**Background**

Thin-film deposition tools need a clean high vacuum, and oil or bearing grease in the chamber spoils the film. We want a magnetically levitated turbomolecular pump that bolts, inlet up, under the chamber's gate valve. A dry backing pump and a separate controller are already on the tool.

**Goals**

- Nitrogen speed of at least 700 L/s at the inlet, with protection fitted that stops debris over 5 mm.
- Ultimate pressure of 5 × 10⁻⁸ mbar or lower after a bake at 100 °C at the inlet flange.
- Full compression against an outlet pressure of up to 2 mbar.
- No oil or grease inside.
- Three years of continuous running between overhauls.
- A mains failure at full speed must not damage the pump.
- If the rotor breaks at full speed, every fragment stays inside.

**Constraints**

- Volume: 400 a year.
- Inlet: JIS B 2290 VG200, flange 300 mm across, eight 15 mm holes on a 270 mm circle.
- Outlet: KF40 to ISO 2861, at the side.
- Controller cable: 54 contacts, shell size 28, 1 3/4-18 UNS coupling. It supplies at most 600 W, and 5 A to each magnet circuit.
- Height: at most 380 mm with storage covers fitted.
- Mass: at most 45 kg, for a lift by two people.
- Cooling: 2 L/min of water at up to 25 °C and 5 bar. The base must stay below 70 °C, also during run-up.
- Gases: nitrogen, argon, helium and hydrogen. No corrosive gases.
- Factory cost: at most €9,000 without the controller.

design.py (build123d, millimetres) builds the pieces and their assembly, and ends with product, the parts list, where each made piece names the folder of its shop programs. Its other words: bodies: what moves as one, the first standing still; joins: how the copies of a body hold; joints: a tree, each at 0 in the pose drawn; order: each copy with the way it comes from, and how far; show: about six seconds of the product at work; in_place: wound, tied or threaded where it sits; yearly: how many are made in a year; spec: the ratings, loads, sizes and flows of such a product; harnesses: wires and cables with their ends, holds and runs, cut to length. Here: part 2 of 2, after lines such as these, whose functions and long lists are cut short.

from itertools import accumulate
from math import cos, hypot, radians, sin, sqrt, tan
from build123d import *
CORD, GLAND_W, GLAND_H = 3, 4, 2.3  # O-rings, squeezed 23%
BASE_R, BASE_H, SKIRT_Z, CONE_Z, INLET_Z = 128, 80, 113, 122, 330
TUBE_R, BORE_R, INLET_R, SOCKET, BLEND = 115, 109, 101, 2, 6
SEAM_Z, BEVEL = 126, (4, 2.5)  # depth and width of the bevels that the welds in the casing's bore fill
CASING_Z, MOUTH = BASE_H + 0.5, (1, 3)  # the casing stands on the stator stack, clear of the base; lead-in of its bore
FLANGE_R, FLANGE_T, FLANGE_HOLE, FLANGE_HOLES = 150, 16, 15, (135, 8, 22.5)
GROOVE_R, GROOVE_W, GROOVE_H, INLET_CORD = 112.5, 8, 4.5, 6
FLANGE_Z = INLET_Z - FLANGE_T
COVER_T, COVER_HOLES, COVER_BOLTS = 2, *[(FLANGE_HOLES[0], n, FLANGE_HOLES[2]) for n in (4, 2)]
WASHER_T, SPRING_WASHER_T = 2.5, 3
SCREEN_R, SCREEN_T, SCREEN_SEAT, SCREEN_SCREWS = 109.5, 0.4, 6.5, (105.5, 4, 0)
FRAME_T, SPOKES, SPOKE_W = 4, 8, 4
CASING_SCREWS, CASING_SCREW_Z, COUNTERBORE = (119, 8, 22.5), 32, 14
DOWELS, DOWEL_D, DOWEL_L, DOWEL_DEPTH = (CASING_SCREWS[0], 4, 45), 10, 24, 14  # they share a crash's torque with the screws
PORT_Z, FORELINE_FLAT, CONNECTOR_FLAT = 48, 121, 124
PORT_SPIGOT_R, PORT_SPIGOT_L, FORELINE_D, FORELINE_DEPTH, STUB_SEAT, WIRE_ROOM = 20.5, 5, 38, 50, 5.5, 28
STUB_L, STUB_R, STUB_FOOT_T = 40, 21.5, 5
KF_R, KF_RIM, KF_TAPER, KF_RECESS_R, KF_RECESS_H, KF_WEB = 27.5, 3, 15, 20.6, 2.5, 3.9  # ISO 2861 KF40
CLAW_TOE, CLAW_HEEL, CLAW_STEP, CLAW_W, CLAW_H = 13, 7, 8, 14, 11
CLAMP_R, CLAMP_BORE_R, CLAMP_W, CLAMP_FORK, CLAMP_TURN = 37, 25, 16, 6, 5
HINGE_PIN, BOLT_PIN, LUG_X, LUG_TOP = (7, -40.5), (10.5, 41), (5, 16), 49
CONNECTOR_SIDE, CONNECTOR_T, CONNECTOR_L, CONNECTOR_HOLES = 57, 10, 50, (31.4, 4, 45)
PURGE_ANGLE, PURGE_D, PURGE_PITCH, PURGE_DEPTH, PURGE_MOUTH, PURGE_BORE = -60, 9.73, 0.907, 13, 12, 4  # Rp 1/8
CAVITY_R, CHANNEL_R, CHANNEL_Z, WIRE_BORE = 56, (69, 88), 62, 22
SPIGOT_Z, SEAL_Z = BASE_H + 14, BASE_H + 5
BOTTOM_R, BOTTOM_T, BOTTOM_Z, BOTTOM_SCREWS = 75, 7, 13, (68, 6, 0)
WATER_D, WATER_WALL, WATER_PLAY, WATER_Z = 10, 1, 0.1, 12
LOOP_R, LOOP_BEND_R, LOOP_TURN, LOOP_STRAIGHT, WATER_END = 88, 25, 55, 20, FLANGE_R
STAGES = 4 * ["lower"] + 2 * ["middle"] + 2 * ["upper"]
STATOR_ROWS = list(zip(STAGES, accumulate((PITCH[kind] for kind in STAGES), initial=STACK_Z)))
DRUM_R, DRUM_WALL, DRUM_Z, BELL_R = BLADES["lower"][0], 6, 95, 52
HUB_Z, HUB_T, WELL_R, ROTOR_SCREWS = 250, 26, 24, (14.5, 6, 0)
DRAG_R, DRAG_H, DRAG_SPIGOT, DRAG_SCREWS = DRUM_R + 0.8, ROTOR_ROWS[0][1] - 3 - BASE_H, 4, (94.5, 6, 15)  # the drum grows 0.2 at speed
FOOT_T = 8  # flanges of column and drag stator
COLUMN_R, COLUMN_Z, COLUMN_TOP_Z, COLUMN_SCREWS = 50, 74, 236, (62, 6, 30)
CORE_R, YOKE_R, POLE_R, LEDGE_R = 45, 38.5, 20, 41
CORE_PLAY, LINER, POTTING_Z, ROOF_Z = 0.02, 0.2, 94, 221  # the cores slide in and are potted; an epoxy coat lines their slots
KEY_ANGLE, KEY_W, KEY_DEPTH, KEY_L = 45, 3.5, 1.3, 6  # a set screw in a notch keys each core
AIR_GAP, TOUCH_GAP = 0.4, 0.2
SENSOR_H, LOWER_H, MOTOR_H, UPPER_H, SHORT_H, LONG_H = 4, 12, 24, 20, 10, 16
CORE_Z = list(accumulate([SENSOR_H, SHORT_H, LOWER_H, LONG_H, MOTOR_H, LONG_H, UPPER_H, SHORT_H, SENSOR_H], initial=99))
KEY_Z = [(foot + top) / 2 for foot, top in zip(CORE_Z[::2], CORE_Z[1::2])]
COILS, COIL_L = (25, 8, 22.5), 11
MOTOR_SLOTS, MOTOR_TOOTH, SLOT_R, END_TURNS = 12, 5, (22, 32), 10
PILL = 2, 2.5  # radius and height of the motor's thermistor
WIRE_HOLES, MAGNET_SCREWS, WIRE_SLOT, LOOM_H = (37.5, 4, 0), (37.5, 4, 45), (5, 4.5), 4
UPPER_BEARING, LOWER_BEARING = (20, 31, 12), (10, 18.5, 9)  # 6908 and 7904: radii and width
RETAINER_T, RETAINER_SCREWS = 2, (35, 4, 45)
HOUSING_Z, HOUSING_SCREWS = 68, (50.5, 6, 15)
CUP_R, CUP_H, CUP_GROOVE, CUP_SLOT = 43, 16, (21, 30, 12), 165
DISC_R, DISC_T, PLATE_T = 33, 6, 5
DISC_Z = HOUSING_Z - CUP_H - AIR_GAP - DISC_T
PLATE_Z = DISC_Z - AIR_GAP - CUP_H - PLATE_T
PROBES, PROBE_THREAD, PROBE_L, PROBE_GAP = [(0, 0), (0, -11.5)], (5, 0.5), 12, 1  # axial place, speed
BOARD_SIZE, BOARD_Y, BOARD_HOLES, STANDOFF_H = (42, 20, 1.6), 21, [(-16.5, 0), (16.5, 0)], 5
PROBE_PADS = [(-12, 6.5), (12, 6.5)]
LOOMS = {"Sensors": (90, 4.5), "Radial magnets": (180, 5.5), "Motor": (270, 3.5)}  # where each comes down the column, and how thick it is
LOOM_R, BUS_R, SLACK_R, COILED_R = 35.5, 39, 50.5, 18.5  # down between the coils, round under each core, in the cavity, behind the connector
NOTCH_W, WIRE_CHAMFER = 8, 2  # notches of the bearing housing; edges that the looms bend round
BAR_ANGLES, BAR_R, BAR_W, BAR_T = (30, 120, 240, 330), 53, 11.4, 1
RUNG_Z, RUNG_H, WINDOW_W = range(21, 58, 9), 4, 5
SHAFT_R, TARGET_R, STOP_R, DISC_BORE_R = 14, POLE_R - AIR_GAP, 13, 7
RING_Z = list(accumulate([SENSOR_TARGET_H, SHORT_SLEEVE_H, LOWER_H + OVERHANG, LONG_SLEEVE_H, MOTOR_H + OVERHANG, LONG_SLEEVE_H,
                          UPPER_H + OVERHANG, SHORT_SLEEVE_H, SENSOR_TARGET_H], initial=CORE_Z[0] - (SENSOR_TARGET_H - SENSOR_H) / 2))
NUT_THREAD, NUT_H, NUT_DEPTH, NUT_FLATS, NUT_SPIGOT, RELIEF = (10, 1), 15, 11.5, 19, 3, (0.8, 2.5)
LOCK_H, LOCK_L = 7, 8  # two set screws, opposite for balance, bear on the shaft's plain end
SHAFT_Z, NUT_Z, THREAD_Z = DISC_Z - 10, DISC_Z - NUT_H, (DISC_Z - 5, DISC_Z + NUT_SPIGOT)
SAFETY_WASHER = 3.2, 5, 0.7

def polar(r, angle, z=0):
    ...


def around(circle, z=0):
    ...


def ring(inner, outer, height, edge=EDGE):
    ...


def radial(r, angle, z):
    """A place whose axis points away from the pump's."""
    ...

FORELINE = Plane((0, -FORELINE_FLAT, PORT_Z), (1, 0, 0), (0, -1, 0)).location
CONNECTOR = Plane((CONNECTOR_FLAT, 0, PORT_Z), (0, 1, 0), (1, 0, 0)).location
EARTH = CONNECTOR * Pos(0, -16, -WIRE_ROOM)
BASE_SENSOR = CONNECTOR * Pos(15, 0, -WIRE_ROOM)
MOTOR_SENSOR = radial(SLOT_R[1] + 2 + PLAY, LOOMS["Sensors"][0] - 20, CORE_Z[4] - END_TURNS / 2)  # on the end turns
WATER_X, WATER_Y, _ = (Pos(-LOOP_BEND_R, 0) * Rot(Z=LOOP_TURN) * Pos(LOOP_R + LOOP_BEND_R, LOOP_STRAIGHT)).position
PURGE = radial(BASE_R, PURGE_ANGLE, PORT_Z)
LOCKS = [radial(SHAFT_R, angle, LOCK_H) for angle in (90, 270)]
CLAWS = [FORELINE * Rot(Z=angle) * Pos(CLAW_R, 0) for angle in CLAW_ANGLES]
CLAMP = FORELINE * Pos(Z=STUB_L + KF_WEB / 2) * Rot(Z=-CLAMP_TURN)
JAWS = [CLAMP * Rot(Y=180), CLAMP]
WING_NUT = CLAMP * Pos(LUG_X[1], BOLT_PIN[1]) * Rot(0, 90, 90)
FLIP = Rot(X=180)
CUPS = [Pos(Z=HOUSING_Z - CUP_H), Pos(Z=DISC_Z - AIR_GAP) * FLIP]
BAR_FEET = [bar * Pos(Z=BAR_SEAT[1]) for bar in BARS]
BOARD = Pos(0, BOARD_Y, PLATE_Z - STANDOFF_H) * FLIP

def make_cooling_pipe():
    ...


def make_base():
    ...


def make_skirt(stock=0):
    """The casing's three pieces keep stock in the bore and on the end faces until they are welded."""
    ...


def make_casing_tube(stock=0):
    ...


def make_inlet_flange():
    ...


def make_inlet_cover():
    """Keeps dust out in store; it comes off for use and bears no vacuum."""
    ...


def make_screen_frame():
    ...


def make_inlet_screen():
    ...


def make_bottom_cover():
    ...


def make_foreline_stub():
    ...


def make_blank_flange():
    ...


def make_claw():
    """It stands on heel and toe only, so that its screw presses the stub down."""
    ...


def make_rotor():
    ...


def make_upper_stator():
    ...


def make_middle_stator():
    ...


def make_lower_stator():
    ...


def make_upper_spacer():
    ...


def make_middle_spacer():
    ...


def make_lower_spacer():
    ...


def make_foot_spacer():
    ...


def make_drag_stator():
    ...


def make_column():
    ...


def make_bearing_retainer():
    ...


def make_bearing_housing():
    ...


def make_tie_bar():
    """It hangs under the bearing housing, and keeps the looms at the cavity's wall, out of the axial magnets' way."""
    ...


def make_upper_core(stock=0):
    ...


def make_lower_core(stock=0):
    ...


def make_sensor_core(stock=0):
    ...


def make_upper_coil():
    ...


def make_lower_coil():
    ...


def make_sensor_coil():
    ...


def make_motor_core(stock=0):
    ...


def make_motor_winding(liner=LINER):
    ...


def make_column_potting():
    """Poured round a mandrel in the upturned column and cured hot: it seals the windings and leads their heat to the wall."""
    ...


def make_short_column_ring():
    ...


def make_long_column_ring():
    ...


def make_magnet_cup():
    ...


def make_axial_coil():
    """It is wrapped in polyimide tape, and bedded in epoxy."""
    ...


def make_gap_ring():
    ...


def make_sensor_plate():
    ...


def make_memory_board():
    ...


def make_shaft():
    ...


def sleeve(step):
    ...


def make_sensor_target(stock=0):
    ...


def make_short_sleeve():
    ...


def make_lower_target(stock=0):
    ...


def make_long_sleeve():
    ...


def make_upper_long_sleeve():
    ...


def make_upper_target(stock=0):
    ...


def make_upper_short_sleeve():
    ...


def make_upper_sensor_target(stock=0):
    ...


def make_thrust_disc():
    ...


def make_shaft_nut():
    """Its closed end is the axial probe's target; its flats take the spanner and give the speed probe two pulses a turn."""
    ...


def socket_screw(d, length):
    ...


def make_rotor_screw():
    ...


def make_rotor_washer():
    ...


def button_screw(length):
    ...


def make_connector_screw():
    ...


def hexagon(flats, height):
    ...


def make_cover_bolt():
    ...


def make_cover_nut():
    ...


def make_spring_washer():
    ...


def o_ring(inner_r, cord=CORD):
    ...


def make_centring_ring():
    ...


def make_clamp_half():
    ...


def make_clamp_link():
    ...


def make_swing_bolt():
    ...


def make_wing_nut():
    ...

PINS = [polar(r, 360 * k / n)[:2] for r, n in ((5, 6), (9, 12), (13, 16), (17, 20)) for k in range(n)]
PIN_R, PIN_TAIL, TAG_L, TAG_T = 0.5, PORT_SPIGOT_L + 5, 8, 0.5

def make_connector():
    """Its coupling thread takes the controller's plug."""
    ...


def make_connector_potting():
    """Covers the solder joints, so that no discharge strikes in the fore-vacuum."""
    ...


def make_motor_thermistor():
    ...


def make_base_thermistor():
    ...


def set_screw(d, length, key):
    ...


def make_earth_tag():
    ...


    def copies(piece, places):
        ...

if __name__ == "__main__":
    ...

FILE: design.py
    def levels(*heights):
        return [Pos(Z=z) for z in heights]

    def rows(kind, turns=(0,)):
        return [Pos(Z=z) * Rot(Z=turn + 90 * k) for k, (row, z) in enumerate(STATOR_ROWS) if row == kind for turn in turns]

    cover_top = INLET_Z + COVER_T
    clamp_pins = [(-HINGE_PIN[0], HINGE_PIN[1]), HINGE_PIN, (-BOLT_PIN[0], BOLT_PIN[1])]
    assembly = Compound(children=[
        Pos() * make_base(),  # Base-1
        Pos(Z=WATER_Z) * make_cooling_pipe(),  # Cooling pipe-1
        *copies(ring(0, DOWEL_D / 2, DOWEL_L, edge=1), around(DOWELS, BASE_H - DOWEL_DEPTH)),  # Casing dowel
        Pos(Z=CASING_Z) * make_skirt(),  # Skirt-1
        Pos(Z=SEAM_Z) * make_casing_tube(),  # Casing tube-1
        Pos(Z=FLANGE_Z) * make_inlet_flange(),  # Inlet flange-1
        Pos(Z=SEAL_Z + GLAND_W / 2) * o_ring(BORE_R - (GLAND_H + CORD) / 2),  # Casing O-ring-1
        *copies(socket_screw(8, 60), [p * FLIP for p in around(CASING_SCREWS, CASING_SCREW_Z)]),  # Casing screw
        Pos(Z=INLET_Z - SCREEN_SEAT) * make_screen_frame(),  # Screen frame-1
        Pos(Z=INLET_Z - SCREEN_SEAT + FRAME_T) * make_inlet_screen(),  # Inlet screen-1
        *copies(button_screw(8), around(SCREEN_SCREWS, INLET_Z - SCREEN_SEAT + FRAME_T + SCREEN_T)),  # Screen screw
        Pos(Z=INLET_Z - GROOVE_H / 2) * o_ring(GROOVE_R - 0.3, INLET_CORD),  # Inlet O-ring-1
        Pos(Z=INLET_Z) * make_inlet_cover(),  # Inlet cover-1
        *copies(ring(6.5, 12, WASHER_T), around(COVER_BOLTS, cover_top)),  # Cover washer
        *copies(make_spring_washer(), around(COVER_BOLTS, cover_top + WASHER_T)),  # Lock washer
        *copies(make_cover_bolt(), around(COVER_BOLTS, cover_top + WASHER_T + SPRING_WASHER_T)),  # Cover bolt
        *copies(make_cover_nut(), [p * FLIP for p in around(COVER_BOLTS, FLANGE_Z)]),  # Cover nut
        Pos(Z=BOTTOM_Z) * make_bottom_cover(),  # Bottom cover-1
        Pos(Z=BOTTOM_Z + GLAND_H / 2) * o_ring(CAVITY_R),  # Bottom O-ring-1
        *copies(socket_screw(5, 16), [p * FLIP for p in around(BOTTOM_SCREWS, BOTTOM_Z - BOTTOM_T)]),  # Bottom screw
        FORELINE * make_foreline_stub(),  # Foreline stub-1
        *copies(o_ring(PORT_SPIGOT_R), [p * Pos(Z=-GLAND_H / 2) for p in (FORELINE, CONNECTOR)]),  # Port O-ring
        *copies(make_claw(), CLAWS),  # Claw
        *copies(socket_screw(6, 20), [p * Pos(Z=CLAW_H) for p in CLAWS]),  # Claw screw
        CLAMP * make_centring_ring(),  # Centring ring-1
        CLAMP * o_ring(21, 5),  # Foreline O-ring-1
        CLAMP * Pos(Z=KF_WEB / 2) * make_blank_flange(),  # Blank flange-1
        *copies(make_clamp_half(), JAWS),  # Clamp half
        CLAMP * Pos(0, HINGE_PIN[1]) * make_clamp_link(),  # Clamp link-1
        *copies(ring(0, 1.5, CLAMP_W), [CLAMP * Pos(*p, -CLAMP_W / 2) for p in clamp_pins]),  # Clamp pin
        CLAMP * Pos(clamp_pins[2]) * make_swing_bolt(),  # Swing bolt-1
        WING_NUT * make_wing_nut(),  # Wing nut-1
        CONNECTOR * make_connector(),  # Connector-1
        CONNECTOR * Pos(Z=-PORT_SPIGOT_L) * make_connector_potting(),  # Connector potting-1
        *copies(make_connector_screw(), [CONNECTOR * p for p in around(CONNECTOR_HOLES, CONNECTOR_T)]),  # Connector screw
        EARTH * make_earth_tag(),  # Earth tag-1
        EARTH * Pos(Z=TAG_T) * socket_screw(4, 8),  # Earth screw-1
        BASE_SENSOR * make_base_thermistor(),  # Base thermistor-1
        PURGE * Pos(Z=-2.5) * set_screw(PURGE_D, 8, 5),  # Purge plug-1
        Pos(Z=HUB_Z) * make_rotor(),  # Rotor-1
        *copies(make_rotor_washer(), around(ROTOR_SCREWS, HUB_Z + HUB_T)),  # Rotor washer
        *copies(make_rotor_screw(), around(ROTOR_SCREWS, HUB_Z + HUB_T + SAFETY_WASHER[2])),  # Rotor screw
        *copies(make_lower_stator(), rows("lower", (0, 180))),  # Lower stator
        *copies(make_middle_stator(), rows("middle", (0, 180))),  # Middle stator
        *copies(make_upper_stator(), rows("upper", (0, 180))),  # Upper stator
        *copies(make_lower_spacer(), rows("lower")),  # Lower spacer
        *copies(make_middle_spacer(), rows("middle")),  # Middle spacer
        *copies(make_upper_spacer(), rows("upper")),  # Upper spacer
        Pos(Z=SPIGOT_Z) * make_foot_spacer(),  # Foot spacer-1
        Pos(Z=BASE_H) * make_drag_stator(),  # Drag stator-1
        *copies(socket_screw(5, 16), around(DRAG_SCREWS, BASE_H + FOOT_T)),  # Drag screw
        Pos(Z=BASE_H) * make_column(),  # Column-1
        *copies(socket_screw(5, 16), around(COLUMN_SCREWS, BASE_H + FOOT_T)),  # Column screw
        Pos(Z=COLUMN_TOP_Z - UPPER_BEARING[2]) * ring(*UPPER_BEARING),  # Upper touchdown bearing-1
        Pos(Z=COLUMN_TOP_Z) * make_bearing_retainer(),  # Bearing retainer-1
        *copies(socket_screw(3, 8), around(RETAINER_SCREWS, COLUMN_TOP_Z + RETAINER_T)),  # Retainer screw
        *copies(set_screw(3, KEY_L, 1.5), [radial(CORE_R - KEY_DEPTH + KEY_L, KEY_ANGLE, z) for z in KEY_Z]),  # Core set screw
        *copies(make_sensor_core(), levels(CORE_Z[0], CORE_Z[8])),  # Sensor core
        *copies(make_sensor_coil(), around(COILS, CORE_Z[0] + SENSOR_H / 2) + around(COILS, CORE_Z[8] + SENSOR_H / 2)),  # Sensor coil
        *copies(make_short_column_ring(), levels(CORE_Z[1], CORE_Z[7])),  # Short column ring
        *copies(make_long_column_ring(), levels(CORE_Z[3], CORE_Z[5])),  # Long column ring
        Pos(Z=CORE_Z[2]) * make_lower_core(),  # Lower core-1
        *copies(make_lower_coil(), around(COILS, CORE_Z[2] + LOWER_H / 2)),  # Lower coil
        Pos(Z=CORE_Z[4]) * make_motor_core(),  # Motor core-1
        Pos(Z=CORE_Z[4]) * make_motor_winding(),  # Motor winding-1
        Pos(Z=CORE_Z[6]) * make_upper_core(),  # Upper core-1
        *copies(make_upper_coil(), around(COILS, CORE_Z[6] + UPPER_H / 2)),  # Upper coil
        MOTOR_SENSOR * make_motor_thermistor(),  # Motor thermistor-1
        Pos() * make_column_potting(),  # Column potting-1
        Pos(Z=HOUSING_Z) * make_bearing_housing(),  # Bearing housing-1
        *copies(socket_screw(4, 12), [p * FLIP for p in around(HOUSING_SCREWS, HOUSING_Z)]),  # Housing screw
        *copies(make_tie_bar(), [Pos(Z=HOUSING_Z) * p for p in BAR_FEET]),  # Tie bar
        *copies(button_screw(6), [Pos(Z=HOUSING_Z - BAR_T) * p * FLIP for p in BAR_FEET]),  # Tie bar screw
        *copies(ring(*LOWER_BEARING), levels(HOUSING_Z + LOWER_BEARING[2], HOUSING_Z)),  # Lower touchdown bearing
        *copies(make_magnet_cup(), CUPS),  # Magnet cup
        *copies(make_axial_coil(), [p * Pos(Z=0.5) for p in CUPS]),  # Axial coil
        Pos(Z=DISC_Z - AIR_GAP) * make_gap_ring(),  # Gap ring-1
        Pos(Z=PLATE_Z) * make_sensor_plate(),  # Sensor plate-1
        *copies(socket_screw(4, 50), [p * FLIP for p in around(MAGNET_SCREWS, PLATE_Z)]),  # Magnet screw
        *copies(ring(0, 2.5, PROBE_L), [Pos(*p, NUT_Z - PROBE_GAP - PROBE_L) for p in PROBES]),  # Probe
        *copies(hexagon(8, 2.7) - Cylinder(2.5, 6), [Pos(*p, PLATE_Z) * FLIP for p in PROBES]),  # Probe nut
        BOARD * make_memory_board(),  # Memory board-1
        *copies(ring(1.6, 3, STANDOFF_H), [BOARD * Pos(*p, -STANDOFF_H) for p in BOARD_HOLES]),  # Board spacer
        *copies(socket_screw(3, 10), [BOARD * Pos(*p, BOARD_SIZE[2]) for p in BOARD_HOLES]),  # Board screw
        Pos(Z=HUB_Z) * make_shaft(),  # Shaft-1
        Pos(Z=RING_Z[0]) * make_sensor_target(),  # Sensor target-1
        Pos(Z=RING_Z[1]) * make_short_sleeve(),  # Short sleeve-1
        Pos(Z=RING_Z[2]) * make_lower_target(),  # Lower target-1
        Pos(Z=RING_Z[3]) * make_long_sleeve(),  # Long sleeve-1
        Pos(Z=RING_Z[4]) * sleeve(4),  # Motor magnet-1
        Pos(Z=RING_Z[5]) * make_upper_long_sleeve(),  # Upper long sleeve-1
        Pos(Z=RING_Z[6]) * make_upper_target(),  # Upper target-1
        Pos(Z=RING_Z[7]) * make_upper_short_sleeve(),  # Upper short sleeve-1
        Pos(Z=RING_Z[8]) * make_upper_sensor_target(),  # Upper sensor target-1
        Pos(Z=DISC_Z) * make_thrust_disc(),  # Thrust disc-1
        Pos(Z=NUT_Z) * make_shaft_nut(),  # Shaft nut-1
        *copies(set_screw(4, LOCK_L, 2), [Pos(Z=NUT_Z) * p * Pos(Z=NUT_THREAD[0] / 2 - RELIEF[0] + LOCK_L - SHAFT_R) for p in LOCKS]),  # Nut set screw
    ])


UP, DOWN = (0, 0, 1), (0, 0, -1)
MADE = {
    ("stainless steel 304", "stainless steel"): ["Skirt", "Casing tube", "Inlet flange", "Inlet screen", "Foreline stub", "Blank flange", "Claw",
                                                 "Bearing retainer", "Gap ring", "Short sleeve", "Long sleeve", "Upper short sleeve",
                                                 "Upper long sleeve", "Screen frame", "Cooling pipe", "Tie bar"],
    ("aluminium 6061-T6", "aluminium"): ["Base", "Bottom cover", "Upper stator", "Middle stator", "Upper spacer", "Middle spacer",
                                         "Lower spacer", "Foot spacer", "Drag stator", "Column", "Short column ring", "Long column ring",
                                         "Bearing housing", "Sensor plate"],
    ("aluminium 5052-H32", "aluminium"): ["Inlet cover", "Lower stator"],
    ("aluminium 7075-T6", "nickel"): ["Rotor"],
    ("alloy steel 42CrMo4", "nickel"): ["Shaft", "Thrust disc", "Shaft nut"],
    ("mild steel S235", "nickel"): ["Magnet cup"],
    ("electrical steel NO20", "steel"): ["Upper core", "Lower core", "Sensor core", "Motor core", "Upper target", "Lower target", "Sensor target",
                                         "Upper sensor target"],
    ("cast epoxy", "black plastic"): ["Column potting", "Connector potting"],
    ("copper winding", "copper"): ["Upper coil", "Lower coil", "Sensor coil", "Axial coil", "Motor winding"],
    ("FR4", "green plastic"): ["Memory board"],
}
STANDARD = {
    "Casing screw": "ISO4762 M8x60", "Screen screw": "ISO7380 M3x8", "Bottom screw": "ISO4762 M5x16", "Claw screw": "ISO4762 M6x20",
    "Casing dowel": "ISO2338 10x24", "Drag screw": "ISO4762 M5x16", "Column screw": "ISO4762 M5x16", "Retainer screw": "ISO4762 M3x8",
    "Housing screw": "ISO4762 M4x12", "Magnet screw": "ISO4762 M4x50", "Board screw": "ISO4762 M3x10", "Connector screw": "ISO7045 M4x16",
    "Cover bolt": "ISO4017 M12x40", "Cover nut": "ISO4032 M12", "Cover washer": "ISO7089 M12", "Probe nut": "ISO4035 M5x0.5",
    "Earth screw": "ISO4762 M4x8", "Core set screw": "ISO4026 M3x6", "Nut set screw": "ISO4026 M4x8", "Tie bar screw": "ISO7380 M3x6",
}
# The inlet's ring (JIS B 2401 V225) and the casing's are stretched about 1% on their grooves, so that they stay in at any attitude
SEALS = {"Inlet O-ring": "222.5x6", "Casing O-ring": "212x3", "Bottom O-ring": "112x3", "Port O-ring": "41x3", "Foreline O-ring": "42x5"}
KF_CLAMP = "KF40 hinged clamp with wing nut"
SHAFT_RINGS = ["Upper sensor target-1", "Upper short sleeve-1", "Upper target-1", "Upper long sleeve-1", "Motor magnet-1", "Long sleeve-1",
               "Lower target-1", "Short sleeve-1", "Sensor target-1"]


def names(piece, count, first=1):
    return [f"{piece}-{k}" for k in range(first, first + count)]


def bought(name, grams, material="stainless steel", **more):
    return {"bought": name, "material": material, "finish": "stainless steel", "grams": grams, **more}


def thread(male, d, pitch, start, end):
    return [{"male": male, "d": d, "pitch": pitch, "from": start, "to": end}]


def put(what, way=None, travel=0):
    return {"put": [what] if isinstance(what, str) else what, **({"from": way, "travel": travel} if way else {})}


THREADS = {"Shaft": thread(True, *NUT_THREAD, *[(0, 0, z - HUB_Z) for z in THREAD_Z]),
           "Shaft nut": thread(False, *NUT_THREAD, (0, 0, NUT_H + NUT_SPIGOT), (0, 0, NUT_H - NUT_DEPTH)),
           "Sensor plate": [t for p in PROBES for t in thread(False, *PROBE_THREAD, (*p, 0), (*p, PLATE_T))]}
WOUND = {"Sensor core-1": names("Sensor coil", 8), "Lower core-1": names("Lower coil", 8), "Motor core-1": ["Motor winding-1"],
         "Upper core-1": names("Upper coil", 8), "Sensor core-2": names("Sensor coil", 8, 9)}


def stage_steps():
    """Each stator's halves slide in from opposite sides, then its spacer drops over the rotor."""
    for k, kind in enumerate(STAGES):
        n = STAGES[:k + 1].count(kind)
        for half, side in (2 * n - 1, 90), (2 * n, -90):
            yield {"put": [f"{kind.title()} stator-{half}"], "path": [UP, polar(120, 90 * k + side)]}
        yield put(f"{kind.title()} spacer-{n}", UP, 160)


# Wiring. It all stands in the fore-vacuum: PTFE wire and sleeving, ETFE ties, polyester plug housings with gold contacts.
# The hermetic connector's pins count from the inner ring outward; power takes the front half and signals the back half
MOTOR_PINS = {"U": (41, "red"), "V": (24, "white"), "W": (42, "black")}
MAGNET_PINS = [(3, 11), (25, 43), (12, 26), (44, 45), (4, 13), (27, 28), (46, 47), (14, 29)]  # by POLE_PAIRS, the lower ring first
SENSOR_PINS = [(34, 54), (19, 35), (7, 8), (20, 36), (21, 37), (2, 9), (38, 39), (10, 22)]
AXIAL_PINS, PTC_PINS, NTC_PINS, EARTH_PIN, SCREEN_PIN = [(48, 49), (15, 30)], (23, 40), (51, 52), 50, 1
BOARD_PINS = {"Z_A": (33, "brown"), "Z_B": (53, "white"), "GND": (31, "black"), "TEMP": (32, "violet"), "SDA": (5, "blue"),
              "SCL": (6, "yellow"), "+5V": (16, "red"), "SPEED_A": (17, "orange"), "SPEED_B": (18, "grey")}  # in the order of the board's plug
POLE_PAIRS = {"XP": "red", "YP": "yellow", "XN": "blue", "YN": "violet"}
RETURNS = {"L": "black", "U": "white"}  # the second lead of a pair, in the lower and the upper ring


def at(place, *point):
    return tuple((place * Pos(*point)).position)


def run(cover, *via):
    return {"via": via, "cover": cover}


def tails(*pins):
    places = {str(pin): at(CONNECTOR, *PINS[pin - 1], -PIN_TAIL) for pin in pins}
    return {"on": "Connector-1", "by": "solder", "at": tuple(sum(map(Vector, places.values())) / len(pins)), "out": (-1, 0, 0), "pins": places}


def tie(angle, z, d, after="Connector screw-4"):
    return {"tie": f"Tie bar-{BAR_ANGLES.index(angle) + 1}", "at": polar(BAR_R - d / 2, angle, z), "along": polar(1, angle + 90), "after": after}


def cast_in(angle):
    return {"by": "Column potting-1", "at": polar(LOOM_R, angle, POTTING_Z + 1), "along": DOWN}


def wall(*places):
    """Points round the cavity, as (angle, height)."""
    return [polar(SLACK_R, *place) for place in places]


def past_motor(angle):
    return [polar(WIRE_HOLES[0], angle, z) for z in (CORE_Z[5] + 5, CORE_Z[4] - 5)]


def notch(angle):
    return [polar(LOOM_R + 1, angle, HOUSING_Z + 12), polar(CUP_R + 4, angle, HOUSING_Z)]


def cross_bore(angle):
    """Each loom has its own side of the bore."""
    return [at(CONNECTOR, *polar(WIRE_BORE / 2 - 5, angle, z)) for z in (CAVITY_R + WIRE_CHAMFER - CONNECTOR_FLAT, -WIRE_ROOM)]

def pole_rings(start, tag, cores, feet, pins, gauge, amps, to_first_tack):
    """Two rings of eight coils. A pair is linked finish to finish and every other pair is fed backward, for poles SNNSSNNS.
    The leads are tacked round under the yoke with epoxy before the cores are stacked."""
    ends, holds, runs, wires = {}, {}, [], []
    for level, core, foot, pairs in zip(RETURNS, cores, feet, (pins[:4], pins[4:])):
        holds[level], z = {"at": polar(LOOM_R, start, foot - LOOM_H), "along": DOWN}, foot - LOOM_H / 2
        for way, count in (1, 5), (-1, 3):
            last = [level, to_first_tack]
            for step in range(count):
                angle = start + way * COILS[2] * (2 * step + 1)
                k, tack = int(angle % 360 // 45), angle - 10 * way
                coil = f"{level}{k + 1}"
                ends[coil] = {"on": WOUND[core][k], "by": "solder", "at": at(Rot(Z=angle), COILS[0] + COIL_L, 2 * way, z),
                              "out": polar(1, angle - 55 * way), "row": UP, "pitch": 1.2}
                holds[f"tack {coil}"] = {"by": "glue", "on": core, "at": polar(BUS_R, tack, z), "along": polar(1, tack + 90)}
                runs.append([*last, f"tack {coil}", 8.5, coil])
                last = [f"tack {coil}", 31, polar(BUS_R, tack + COILS[2] * way, z)]
        for k, ((axis, colour), (a, b)) in enumerate(zip(POLE_PAIRS.items(), pairs)):
            net, (first, second) = f"{tag}_{level}{axis}", [f"{level}{(2 * k - 1) % 8 + 1}", f"{level}{2 * k + 1}"][::(-1) ** k]
            wires += [[f"{net}_A", f"pins.{a}", f"{first}.1", f"{gauge} {colour} PTFE", amps],
                      [f"{net}_LINK", f"{first}.2", f"{second}.2", f"{gauge} grey PTFE", amps],
                      [f"{net}_B", f"pins.{b}", f"{second}.1", f"{gauge} {RETURNS[level]} PTFE", amps]]
    return ends, holds, runs, wires


def motor_loom():
    """Unbroken from the column's potting to the connector's, so that no motor terminal lies bare in the fore-vacuum."""
    angle, d = LOOMS["Motor"]
    return {"name": "Motor", "after": "Sensor core-2",
            "ends": {"winding": {"on": "Motor winding-1", "by": "solder", "at": polar(SLOT_R[1] + 1.5, angle, CORE_Z[4] - END_TURNS),
                                 "out": polar(0.3, angle, -1), "row": polar(1, angle + 90), "pitch": 2},
                     "pins": tails(*[pin for pin, _ in MOTOR_PINS.values()])},
            "holds": {"resin": cast_in(angle), "t1": tie(240, RUNG_Z[4], d), "t2": tie(240, RUNG_Z[2], d), "t3": tie(330, RUNG_Z[4], d)},
            "runs": [run("white sleeve", "winding", 35.5, "resin", 60, *notch(angle), *wall((260, 58)), "t1", 44, *wall((224, 55), (224, 41)), "t2",
                         83, *wall((270, 43), (300, 53)), "t3", 85, *cross_bore(110), "pins")],
            "wires": [[net, f"pins.{pin}", f"winding.{k}", f"AWG20 {colour} PTFE 600 V", 2.2]
                      for k, (net, (pin, colour)) in enumerate(MOTOR_PINS.items(), 1)]}


def magnet_loom():
    angle, d = LOOMS["Radial magnets"]
    ends, holds, runs, wires = pole_rings(angle, "MAG", ("Lower core-1", "Upper core-1"), (CORE_Z[2], CORE_Z[6]), MAGNET_PINS, "AWG24", 0.8, 10)
    return {"name": "Radial magnets", "after": "Sensor core-2", "ends": ends | {"pins": tails(*sum(MAGNET_PINS, ()))},
            "holds": holds | {"resin": cast_in(angle), "t1": tie(240, RUNG_Z[1], d), "t2": tie(330, RUNG_Z[3], d)},
            "runs": [*runs, run("black sleeve", "U", 68.3, *past_motor(angle), "L", 14, "resin", 103, *notch(angle), *wall((188, 50), (212, 33)), "t1",
                                82, *wall((270, 34), (300, 44)), "t2", 79, *cross_bore(175), "pins")],
            "wires": wires}


def sensor_loom():
    """Its braid is silver-plated copper, and ends behind the connector in a drain wire to the screen's pin."""
    angle, d = LOOMS["Sensors"]
    ends, holds, runs, wires = pole_rings(angle, "POS", names("Sensor core", 2), (CORE_Z[0], CORE_Z[8]), SENSOR_PINS, "AWG30", 0.05, 11)
    mouth, end = cross_bore(30)
    return {"name": "Sensors", "after": "Sensor core-2",
            "ends": ends | {"ptc": {"on": "Motor thermistor-1", "by": "lead", "at": at(MOTOR_SENSOR, 0, -PILL[0], PILL[1] / 2),
                                    "out": tuple(-MOTOR_SENSOR.y_axis.direction), "row": UP, "pitch": 1},
                            "drain": {"by": "splice", "at": end, "along": (1, 0, 0)}, "pins": tails(*sum(SENSOR_PINS, PTC_PINS), SCREEN_PIN)},
            "holds": holds | {"y": {"at": polar(LOOM_R + 1, angle, CORE_Z[3] + 4), "along": DOWN}, "L": cast_in(angle),
                              "t1": tie(120, RUNG_Z[4], d), "t2": tie(120, RUNG_Z[1], d), "t3": tie(30, RUNG_Z[3], d)},
            "runs": [*runs, ["ptc", 14, "y"], ["drain", 19, "pins"],
                     run("grey braid", "U", 78, *past_motor(angle), "y", 34, "L", 60, *notch(angle), *wall((100, 58)), "t1",
                         49, *wall((135, 53), (135, 34)), "t2", 83, *wall((90, 34), (60, 44)), "t3", 63, mouth, "drain")],
            "wires": [*wires, *[[f"PTC_{k}", f"pins.{pin}", f"ptc.{k}", "AWG30 brown PTFE", 0.002] for k, pin in enumerate(PTC_PINS, 1)],
                      ["SCREEN", f"pins.{SCREEN_PIN}", "drain.1", "AWG28 green PTFE"]]}


def base_leads():
    """Earth and thermistor; their slack lies in one turn behind the connector."""
    turn = [at(CONNECTOR, *polar(COILED_R, angle, 8 - WIRE_ROOM)) for angle in range(-15, 256, 30)]
    return {"name": "Base", "after": "Earth screw-1",
            "ends": {"earth": {"on": "Earth tag-1", "by": "solder", "at": at(EARTH, TAG_L, 0, TAG_T), "out": (2, 1, 1)},
                     "ntc": {"on": "Base thermistor-1", "by": "lead", "at": at(BASE_SENSOR, 0, 0, 6), "out": (1, 0, 0), "row": (0, 1, 0), "pitch": 1},
                     "pins": tails(EARTH_PIN, *NTC_PINS)},
            "holds": {"y": {"at": turn[2], "along": (0, -1, 1)}},
            "runs": [{"via": ["earth", 36, *turn[:2], "y", 81, *turn[3:], "pins"], "dressed": True}, ["ntc", 16, "y"]],
            "wires": [["PE", f"pins.{EARTH_PIN}", "earth.1", "AWG20 green-yellow PTFE 600 V"],
                      *[[f"NTC_{k}", f"pins.{pin}", f"ntc.{k}", "AWG28 white PTFE", 0.001] for k, pin in enumerate(NTC_PINS, 1)]]}


def axial_leads():
    """Each axial magnet has a plug of its own size, so it comes out without unsoldering and can't be taken for the other."""
    feed = {"name": "Axial feed", "after": "Port O-ring-2", "ends": {"pins": tails(*sum(AXIAL_PINS, ()))}, "holds": {"t": tie(330, RUNG_Z[0], 3.5)},
            "runs": [run("black sleeve", "t", 93, *wall((346, 26), (352, 40)), *cross_bore(245), "pins")], "wires": []}
    ways = [[102, *wall((166, 60), (172, 38), (190, 23), (215, 19))], [51, *wall((202, 30), (220, 25))]]
    for k, (level, plug, r, side) in enumerate([("Upper", "Micro-Fit 2x1", 47, 1), ("Lower", "Micro-Fit 2x2", 37, -1)]):
        name, coil, cup, angle = f"{level} axial magnet", f"Axial coil-{k + 1}", CUPS[k] * Rot(Z=CUP_SLOT), side * CUP_SLOT
        mouth = {"by": plug, "at": polar(r, 285, PLATE_Z - 6), "row": UP, "after": "Board screw-2"}
        wires = [(f"MAG_{level[0]}Z_A", 1, "AWG22 orange PTFE"), (f"MAG_{level[0]}Z_B", 2, f"AWG22 {RETURNS[level[0]]} PTFE")]
        feed["ends"][level] = mouth | {"out": polar(1, 15), "mates": f"{name}.plug"}
        feed["runs"].append(run("twisted", "t", 32, level))
        feed["wires"] += [[net, f"pins.{AXIAL_PINS[k][n - 1]}", f"{level}.{n}", size, 1.5] for net, n, size in wires]
        yield {"name": name, "after": coil,
               "ends": {"coil": {"on": coil, "by": "solder", "at": at(cup, CUP_GROOVE[0] + 3, 0, CUP_GROOVE[2] - LINER),
                                 "out": polar(2, angle, side), "row": polar(1, angle + 90), "pitch": 2},
                        "plug": mouth | {"out": polar(-1, 15), "mates": f"Axial feed.{level}"}},
               "holds": {"slot": {"by": "glue", "on": f"Magnet cup-{k + 1}", "at": at(cup, CUP_R - 7, 0, CUP_H - 2), "along": polar(1, angle)},
                         "t": tie(240, RUNG_Z[0] - 1.5 * side, 3, "Board screw-2")},
               "runs": [["coil", 12, "slot"], run("black sleeve", "slot", *ways[k], "t"), run("twisted", "t", 32, "plug")],
               "wires": [[net, f"plug.{n}", f"coil.{n}", size, 1.5] for net, n, size in wires]}
    yield feed


def board_loom():
    """Screened like the sensors' loom; the sensor plate comes off at this plug."""
    mouth, end = cross_bore(305)
    return {"name": "Board", "after": "Port O-ring-2",
            "ends": {"plug": {"board": "Memory board-1", "ref": "J1", "after": "Board screw-2"},
                     "drain": {"by": "splice", "at": end, "along": (1, 0, 0)},
                     "pins": tails(*[pin for pin, _ in BOARD_PINS.values()], SCREEN_PIN)},
            "holds": {"t": tie(30, RUNG_Z[0], 3.5)},
            "runs": [run("grey braid", "plug", 60, polar(CUP_R, 80, 16), polar(CUP_R + 5, 55, 18), "t", 75, *wall((14, 26), (8, 40)), mouth, "drain"),
                     ["drain", 18, "pins"]],
            "wires": [*[[net, f"pins.{pin}", f"plug.{k}", f"AWG28 {colour} PTFE", 0.05] for k, (net, (pin, colour)) in enumerate(BOARD_PINS.items(), 1)],
                      ["SCREEN", f"pins.{SCREEN_PIN}", "drain.1", "AWG28 green PTFE"]]}


def probe_leads():
    """Soldered to the board once the probes' gaps are set, before it is screwed on."""
    for k, (name, tag, length, side) in enumerate([("Axial probe", "Z", 52, -1), ("Speed probe", "SPEED", 62, 1)]):
        (x, y), z, pad = PROBES[k], NUT_Z - PROBE_GAP - PROBE_L, at(BOARD, *PROBE_PADS[k])
        loop = (6 * side, y - 2, BOTTOM_Z), (24 * side, y, BOTTOM_Z + 3), (22 * side, pad[1], BOTTOM_Z)
        yield {"name": name, "after": "Probe nut-2", "holds": {},
               "ends": {"probe": {"on": f"Probe-{k + 1}", "by": "lead", "at": (x, y, z), "out": DOWN, "row": (0, 1, 0), "pitch": 1},
                        "pads": {"board": "Memory board-1", "ref": f"J{k + 2}", "out": DOWN}},
               "runs": [run("twisted", "probe", length, *loop, "pads")],
               "wires": [[net, f"probe.{n}", f"pads.{n}", f"AWG30 {BOARD_PINS[net][1]} PTFE", 0.05] for n, net in ((1, f"{tag}_A"), (2, f"{tag}_B"))]}


def joint(name, kind, on, moves, place, **more):
    return {"name": name, "type": kind, "on": on, "moves": moves, "at": tuple(place.position), "axis": tuple(place.z_axis.direction), **more}


NUTS_OFF = {"nut 1": 30 * 360, "nut 2": 30 * 360}
BOLTS_OUT = {"bolt 1": 45, "bolt 2": 45}
SLACKENED = {"unclamp": 4 * 360}
SWUNG = SLACKENED | {"swing": 90}
OPENED = SWUNG | {"open 1": 55, "open 2": 47}
CLAMP_OFF = OPENED | {"clamp off": 100}
OUTLET, FRONT = (0, -FORELINE_FLAT - STUB_L, PORT_Z), (0, -1, 0)

product = {
    "name": "Magnetically levitated turbomolecular pump",
    "yearly": 400,
    "pieces": {
        **{name: {"folder": name.lower().replace(" ", "_"), "material": material, "finish": finish, "threads": THREADS.get(name, [])}
           for (material, finish), group in MADE.items() for name in group},
        **{name: {"bought": size, "material": "stainless steel", "finish": "stainless steel"} for name, size in STANDARD.items()},
        **{name: {"bought": f"ORING {size}", "material": "rubber FKM"} for name, size in SEALS.items()},
        "Lock washer": bought("split lock washer JIS B 1251 M12", 5),
        "Rotor screw": bought("centre-vented socket cap screw M6x35, A4-80", 9, threads=thread(True, 6, 1, (0, 0, -11), (0, 0, -35))),
        "Rotor washer": bought("vented conical safety washer M6, 6.4 x 10 x 0.7", 0.3),
        "Earth tag": bought("shakeproof earth solder tag M4", 0.3, "bronze", finish="nickel"),
        "Centring ring": bought("KF40 centring ring", 10),
        "Clamp half": bought(KF_CLAMP, 50, "aluminium", finish="aluminium"),
        "Clamp link": bought(KF_CLAMP, 6),
        "Clamp pin": bought(KF_CLAMP, 1),
        "Swing bolt": bought(KF_CLAMP, 9, threads=thread(True, 5, 0.8, (18, 0, 0), (48, 0, 0))),
        "Wing nut": bought(KF_CLAMP, 10, threads=thread(False, 5, 0.8, (0, 0, 0), (0, 0, 13))),
        "Connector": bought("hermetic receptacle, shell 28 on a square flange, 54 pins 7.5 A", 380),
        "Motor thermistor": bought("PTC winding thermistor DIN 44081, trips at 110 C", 0.1, "ceramic", finish="black plastic"),
        "Base thermistor": bought("screw-in NTC thermistor 10k, M4", 3, threads=thread(True, 4, 0.7, (0, 0, 0), (0, 0, -7))),
        "Purge plug": bought("socket pipe plug R 1/8, PTFE sealed", 4, threads=thread(True, PURGE_D, PURGE_PITCH, (0, 0, 0), (0, 0, -8))),
        "Upper touchdown bearing": bought("dry hybrid ceramic ball bearing 6908, 40 x 62 x 12", 100),
        "Lower touchdown bearing": bought("dry hybrid ceramic angular ball bearing 7904, 20 x 37 x 9", 33),  # a matched pair, 18 wide within 0.02
        "Motor magnet": bought("two-pole SmCo ring magnet, preloaded by a shrunk Inconel 718 can, 28 x 38.2 x 26", 115, "samarium cobalt"),
        "Probe": bought("inductive gap sensor M5x0.5", 1.5, threads=thread(True, *PROBE_THREAD, (0, 0, 0), (0, 0, PROBE_L))),
        "Board spacer": bought("round spacer 3.2 x 6 x 5", 0.8),
    },
    "bodies": {"frame": [], "rotor": ["Rotor-1", "Shaft-1", "Thrust disc-1", "Shaft nut-1", *SHAFT_RINGS, *names("Rotor screw", 6),
                                      *names("Rotor washer", 6), *names("Nut set screw", 2)],
               "clamp": ["Clamp link-1", *names("Clamp pin", 2)], "jaw 1": ["Clamp half-1", "Clamp pin-3"], "jaw 2": ["Clamp half-2"],
               "swing bolt": ["Swing bolt-1"], "wing nut": ["Wing nut-1"], "blank": ["Blank flange-1"],
               "cover": ["Inlet cover-1"], **{f"cover nut {k}": [f"Cover nut-{k}"] for k in (1, 2)},
               **{f"cover bolt {k}": [f"Cover bolt-{k}", f"Lock washer-{k}", f"Cover washer-{k}"] for k in (1, 2)}},
    "joins": [
        ["Casing tube-1", "Skirt-1", "weld"], ["Casing tube-1", "Inlet flange-1", "weld"],  # TIG from the inside; the flange is also stitched outside
        ["Inlet O-ring-1", "Inlet flange-1", "rests"],
        *[[name, "Base-1", "press"] for name in names("Casing dowel", 4)],
        ["Rotor-1", "Shaft-1", "press"],  # drawn in cold by its screws
        *[[name, "Shaft-1", "glue" if name == "Motor magnet-1" else "press"] for name in SHAFT_RINGS],
        # Glue is epoxy, filled to conduct heat. The thread lock on the set screws is not listed
        ["Cooling pipe-1", "Base-1", "glue"], ["Connector potting-1", "Connector-1", "glue"], ["Motor thermistor-1", "Column potting-1", "glue"],
        *[[name, "Column-1", "glue"] for name in ("Column potting-1", *WOUND)],
        *[[coil, core, "glue"] for core, coils in WOUND.items() for coil in coils],
        *[[f"Axial coil-{k}", f"Magnet cup-{k}", "glue"] for k in (1, 2)],
    ],
    "joints": [
        # The rotor floats in its magnets, 0.2 clear of the touchdown bearings every way
        joint("spin", "hinge", "frame", "rotor", Pos(Z=COLUMN_TOP_Z - UPPER_BEARING[2] / 2) * FLIP),
        *[joint(bolt, "slide", "frame", f"cover {bolt}", place, range=[0, BOLTS_OUT[bolt]], comes_out=True, lifts_off=True,
                holds_by="hand", after=NUTS_OFF)
          for bolt, place in zip(BOLTS_OUT, around(COVER_BOLTS, INLET_Z))],
        *[joint(nut, "screw", f"cover {bolt}", f"cover {nut}", place * FLIP, pitch=1.75, range=[0, NUTS_OFF[nut]], comes_out=True)
          for nut, bolt, place in zip(NUTS_OFF, BOLTS_OUT, around(COVER_BOLTS, FLANGE_Z))],
        joint("uncover", "slide", "frame", "cover", Pos(Z=INLET_Z) * Rot(X=-90), range=[0, 2 * FLANGE_R], comes_out=True, lifts_off=True,
              after=NUTS_OFF | BOLTS_OUT),
        joint("clamp off", "slide", "frame", "clamp", CLAMP, range=[0, CLAMP_OFF["clamp off"]], comes_out=True, after=OPENED),
        *[joint(f"open {k}", "hinge", "clamp", f"jaw {k}", jaw * Pos(HINGE_PIN) * FLIP, range=[0, OPENED[f"open {k}"]], holds_by="hand", after=SWUNG)
          for k, jaw in enumerate(JAWS, 1)],
        joint("swing", "hinge", "jaw 1", "swing bolt", CLAMP * Pos(-BOLT_PIN[0], BOLT_PIN[1]), range=[-7, 209], holds_by="hand", after=SLACKENED),
        joint("unclamp", "screw", "swing bolt", "wing nut", WING_NUT, pitch=0.8, range=[0, 28 * 360], comes_out=True),
        joint("unblank", "slide", "frame", "blank", CLAMP, range=[0, 60], comes_out=True, after=CLAMP_OFF),
    ],
    "harnesses": [motor_loom(), magnet_loom(), sensor_loom(), base_leads(), *axial_leads(), board_loom(), *probe_leads()],
    "order": [
        *[{"group": core, "steps": [put(core), {"put": coils, "in_place": "wound"}]} for core, coils in WOUND.items()],
        {"group": "motor", "steps": [put("@Motor core-1"), put("Motor thermistor-1", DOWN, 10)]},
        {"group": "upper magnet", "steps": [put("Magnet cup-1"), put("Axial coil-1", DOWN, 20)]},
        {"group": "lower magnet", "steps": [put("Magnet cup-2"), put("Axial coil-2", UP, 20)]},
        # The targets are ground on the shaft before the bell goes on. The rotor is then balanced whole, with its disc and nut,
        # which are marked, taken off, and refitted from below; bell and shaft stay together
        {"group": "balanced rotor", "steps": [put("Shaft-1"), *[put(name, DOWN, 200) for name in SHAFT_RINGS],
                                              *[put(name, UP, 200) for name in ("Rotor-1", names("Rotor washer", 6), names("Rotor screw", 6))]]},
        # Cores and rings are stacked and wired on a keyed mandrel, and slide into the column as one
        {"group": "cartridge", "steps": [
            put("@Sensor core-1"),
            *[put(name, UP, 40) for name in ("Short column ring-1", "@Lower core-1", "Long column ring-1", "@motor", "Long column ring-2",
                                             "@Upper core-1", "Short column ring-2", "@Sensor core-2")]]},
        {"group": "column", "steps": [
            put("Column-1"), put("@cartridge", DOWN, 160), put(names("Core set screw", 5), polar(1, KEY_ANGLE), 10),
            {"put": ["Column potting-1"], "in_place": "poured"},
            *[put(name, DOWN, 40) for name in ("Bearing housing-1", names("Housing screw", 6))],
            *[put(name, UP, 40) for name in ("Upper touchdown bearing-1", "Bearing retainer-1", names("Retainer screw", 4))],
            *[put(name, DOWN, 60) for name in (names("Tie bar", 4), names("Tie bar screw", 4))]]},
        {"group": "casing", "steps": [put("Skirt-1"), put("Casing tube-1", UP, 20), put("Inlet flange-1", UP, 20)]},
        put("Base-1"),
        put("Cooling pipe-1", DOWN, 30),
        *[put(name, UP, 220) for name in (names("Casing dowel", 4), "@column", names("Column screw", 6))],
        *[put(name, (1, 0, 0), 50) for name in ("Base thermistor-1", "Earth tag-1", "Earth screw-1", "Port O-ring-2")],
        # The looms run straight across the empty cavity and out through the O-ring, so the connector is soldered, tested and potted
        # 80 off its seat. As it goes home, their slack is drawn back and tied to the bars
        {"group": "connector", "steps": [put("Connector-1"), {"put": ["Connector potting-1"], "in_place": "poured"}]},
        *[put(name, (1, 0, 0), 50) for name in ("@connector", names("Connector screw", 4))],
        *[put(name, UP, 220) for name in ("Drag stator-1", names("Drag screw", 6), "Casing O-ring-1", "Foot spacer-1", "@balanced rotor")],
        *[put(name, DOWN, 100) for name in (*names("Lower touchdown bearing", 2), "@upper magnet", "Thrust disc-1", "Shaft nut-1")],
        *[{"put": [f"Nut set screw-{k}"], "path": [tuple(place.z_axis.direction * 12), (0, 0, -60)]} for k, place in enumerate(LOCKS, 1)],
        *[put(name, DOWN, 100) for name in ("Gap ring-1", "@lower magnet", "Sensor plate-1", names("Magnet screw", 4), names("Probe", 2),
                                            names("Probe nut", 2), names("Board spacer", 2), "Memory board-1", names("Board screw", 2))],
        *stage_steps(),
        put("@casing", UP, 260),  # its screws, at 12 N m, clamp the stack
        *[put(name, DOWN, 100) for name in (names("Casing screw", 8), "Bottom O-ring-1", "Bottom cover-1", names("Bottom screw", 6))],
        put("Purge plug-1", polar(1, PURGE_ANGLE), 20),
        *[put(name, FRONT, 60) for name in ("Port O-ring-1", "Foreline stub-1")],
        *[{"put": [f"Claw-{k}"], "path": [(0, -10, 0), tuple(place.x_axis.direction * 30)]} for k, place in enumerate(CLAWS, 1)],
        *[put(name, FRONT, 60) for name in (names("Claw screw", 4), "Centring ring-1", "Foreline O-ring-1", "Blank flange-1")],
        put("Clamp half-1", tuple(-CLAMP.x_axis.direction), 50),
        put("Clamp half-2", tuple(CLAMP.x_axis.direction), 50),
        put("Clamp link-1", DOWN, 20),
        put("Swing bolt-1", UP, 20),
        put(names("Clamp pin", 3), FRONT, 30),
        put("Wing nut-1", tuple(CLAMP.x_axis.direction), 30),
        *[put(name, UP, 50) for name in ("Screen frame-1", "Inlet screen-1", names("Screen screw", 4), "Inlet O-ring-1", "Inlet cover-1",
                                         names("Cover washer", 2), names("Lock washer", 2), names("Cover bolt", 2))],
        put(names("Cover nut", 2), DOWN, 30),
    ],
    "show": [{"move": NUTS_OFF | SLACKENED, "seconds": 0.8}, {"move": BOLTS_OUT | SWUNG, "seconds": 0.6}, {"move": OPENED, "seconds": 0.4},
             {"move": CLAMP_OFF, "seconds": 0.4}, {"move": {"uncover": 2 * FLANGE_R, "unblank": 60}, "seconds": 0.8},
             {"move": {"spin": 720}, "seconds": 3.5, "steady": True}],
    "spec": {
        "size": [324, 321, 345], "grams": 38000,
        "rpm": 33000, "watts": 500, "mbar": 1e-8, "bake_c": 120,
        "loads": [{"in": "Casing tube-1", "bar": 1},  # it acts from outside
                  {"joint": "spin", "newton_metres": 0.15}],
        "mates": [["Inlet flange-1", "JIS VG200 flange", (0, 0, INLET_Z), UP], ["Inlet flange-1", "PCD 270"],
                  ["Foreline stub-1", "KF40 flange", OUTLET, FRONT], ["Blank flange-1", "KF40 flange"], ["Centring ring-1", "KF40 ring"],
                  ["Clamp half-1", "KF40 clamp", tuple(CLAMP.position), FRONT]],
        "vacuum": ["Inlet flange-1", "Casing tube-1", "Skirt-1", "Base-1", "Bottom cover-1", "Foreline stub-1", "Connector-1", "Purge plug-1"],
        "wetted": ["Inlet screen-1", "Rotor-1", "Upper stator-1", "Middle stator-1", "Lower stator-1", "Drag stator-1", "Base-1", "Foreline stub-1",
                   "Inlet flange-1", "Upper spacer-1", "Middle spacer-1", "Lower spacer-1", "Foot spacer-1", "Column-1", "Screen frame-1",
                   "Casing tube-1", "Column potting-1", "Shaft-1"],
        "meets": ["N2", "Ar", "He", "H2"],  # corrosive gases would need plated stators
        "flows": [{"of": "nitrogen", "bar": 0, "in": (0, DRUM_R, INLET_Z - 8), "out": (0, OUTLET[1] + 5, PORT_Z)},
                  {"of": "water", "bar": 5, "in": (WATER_X, WATER_END - 2, WATER_Z), "out": (-WATER_X, WATER_END - 2, WATER_Z), "bore": 6}],  # 2 L/min
    },
}
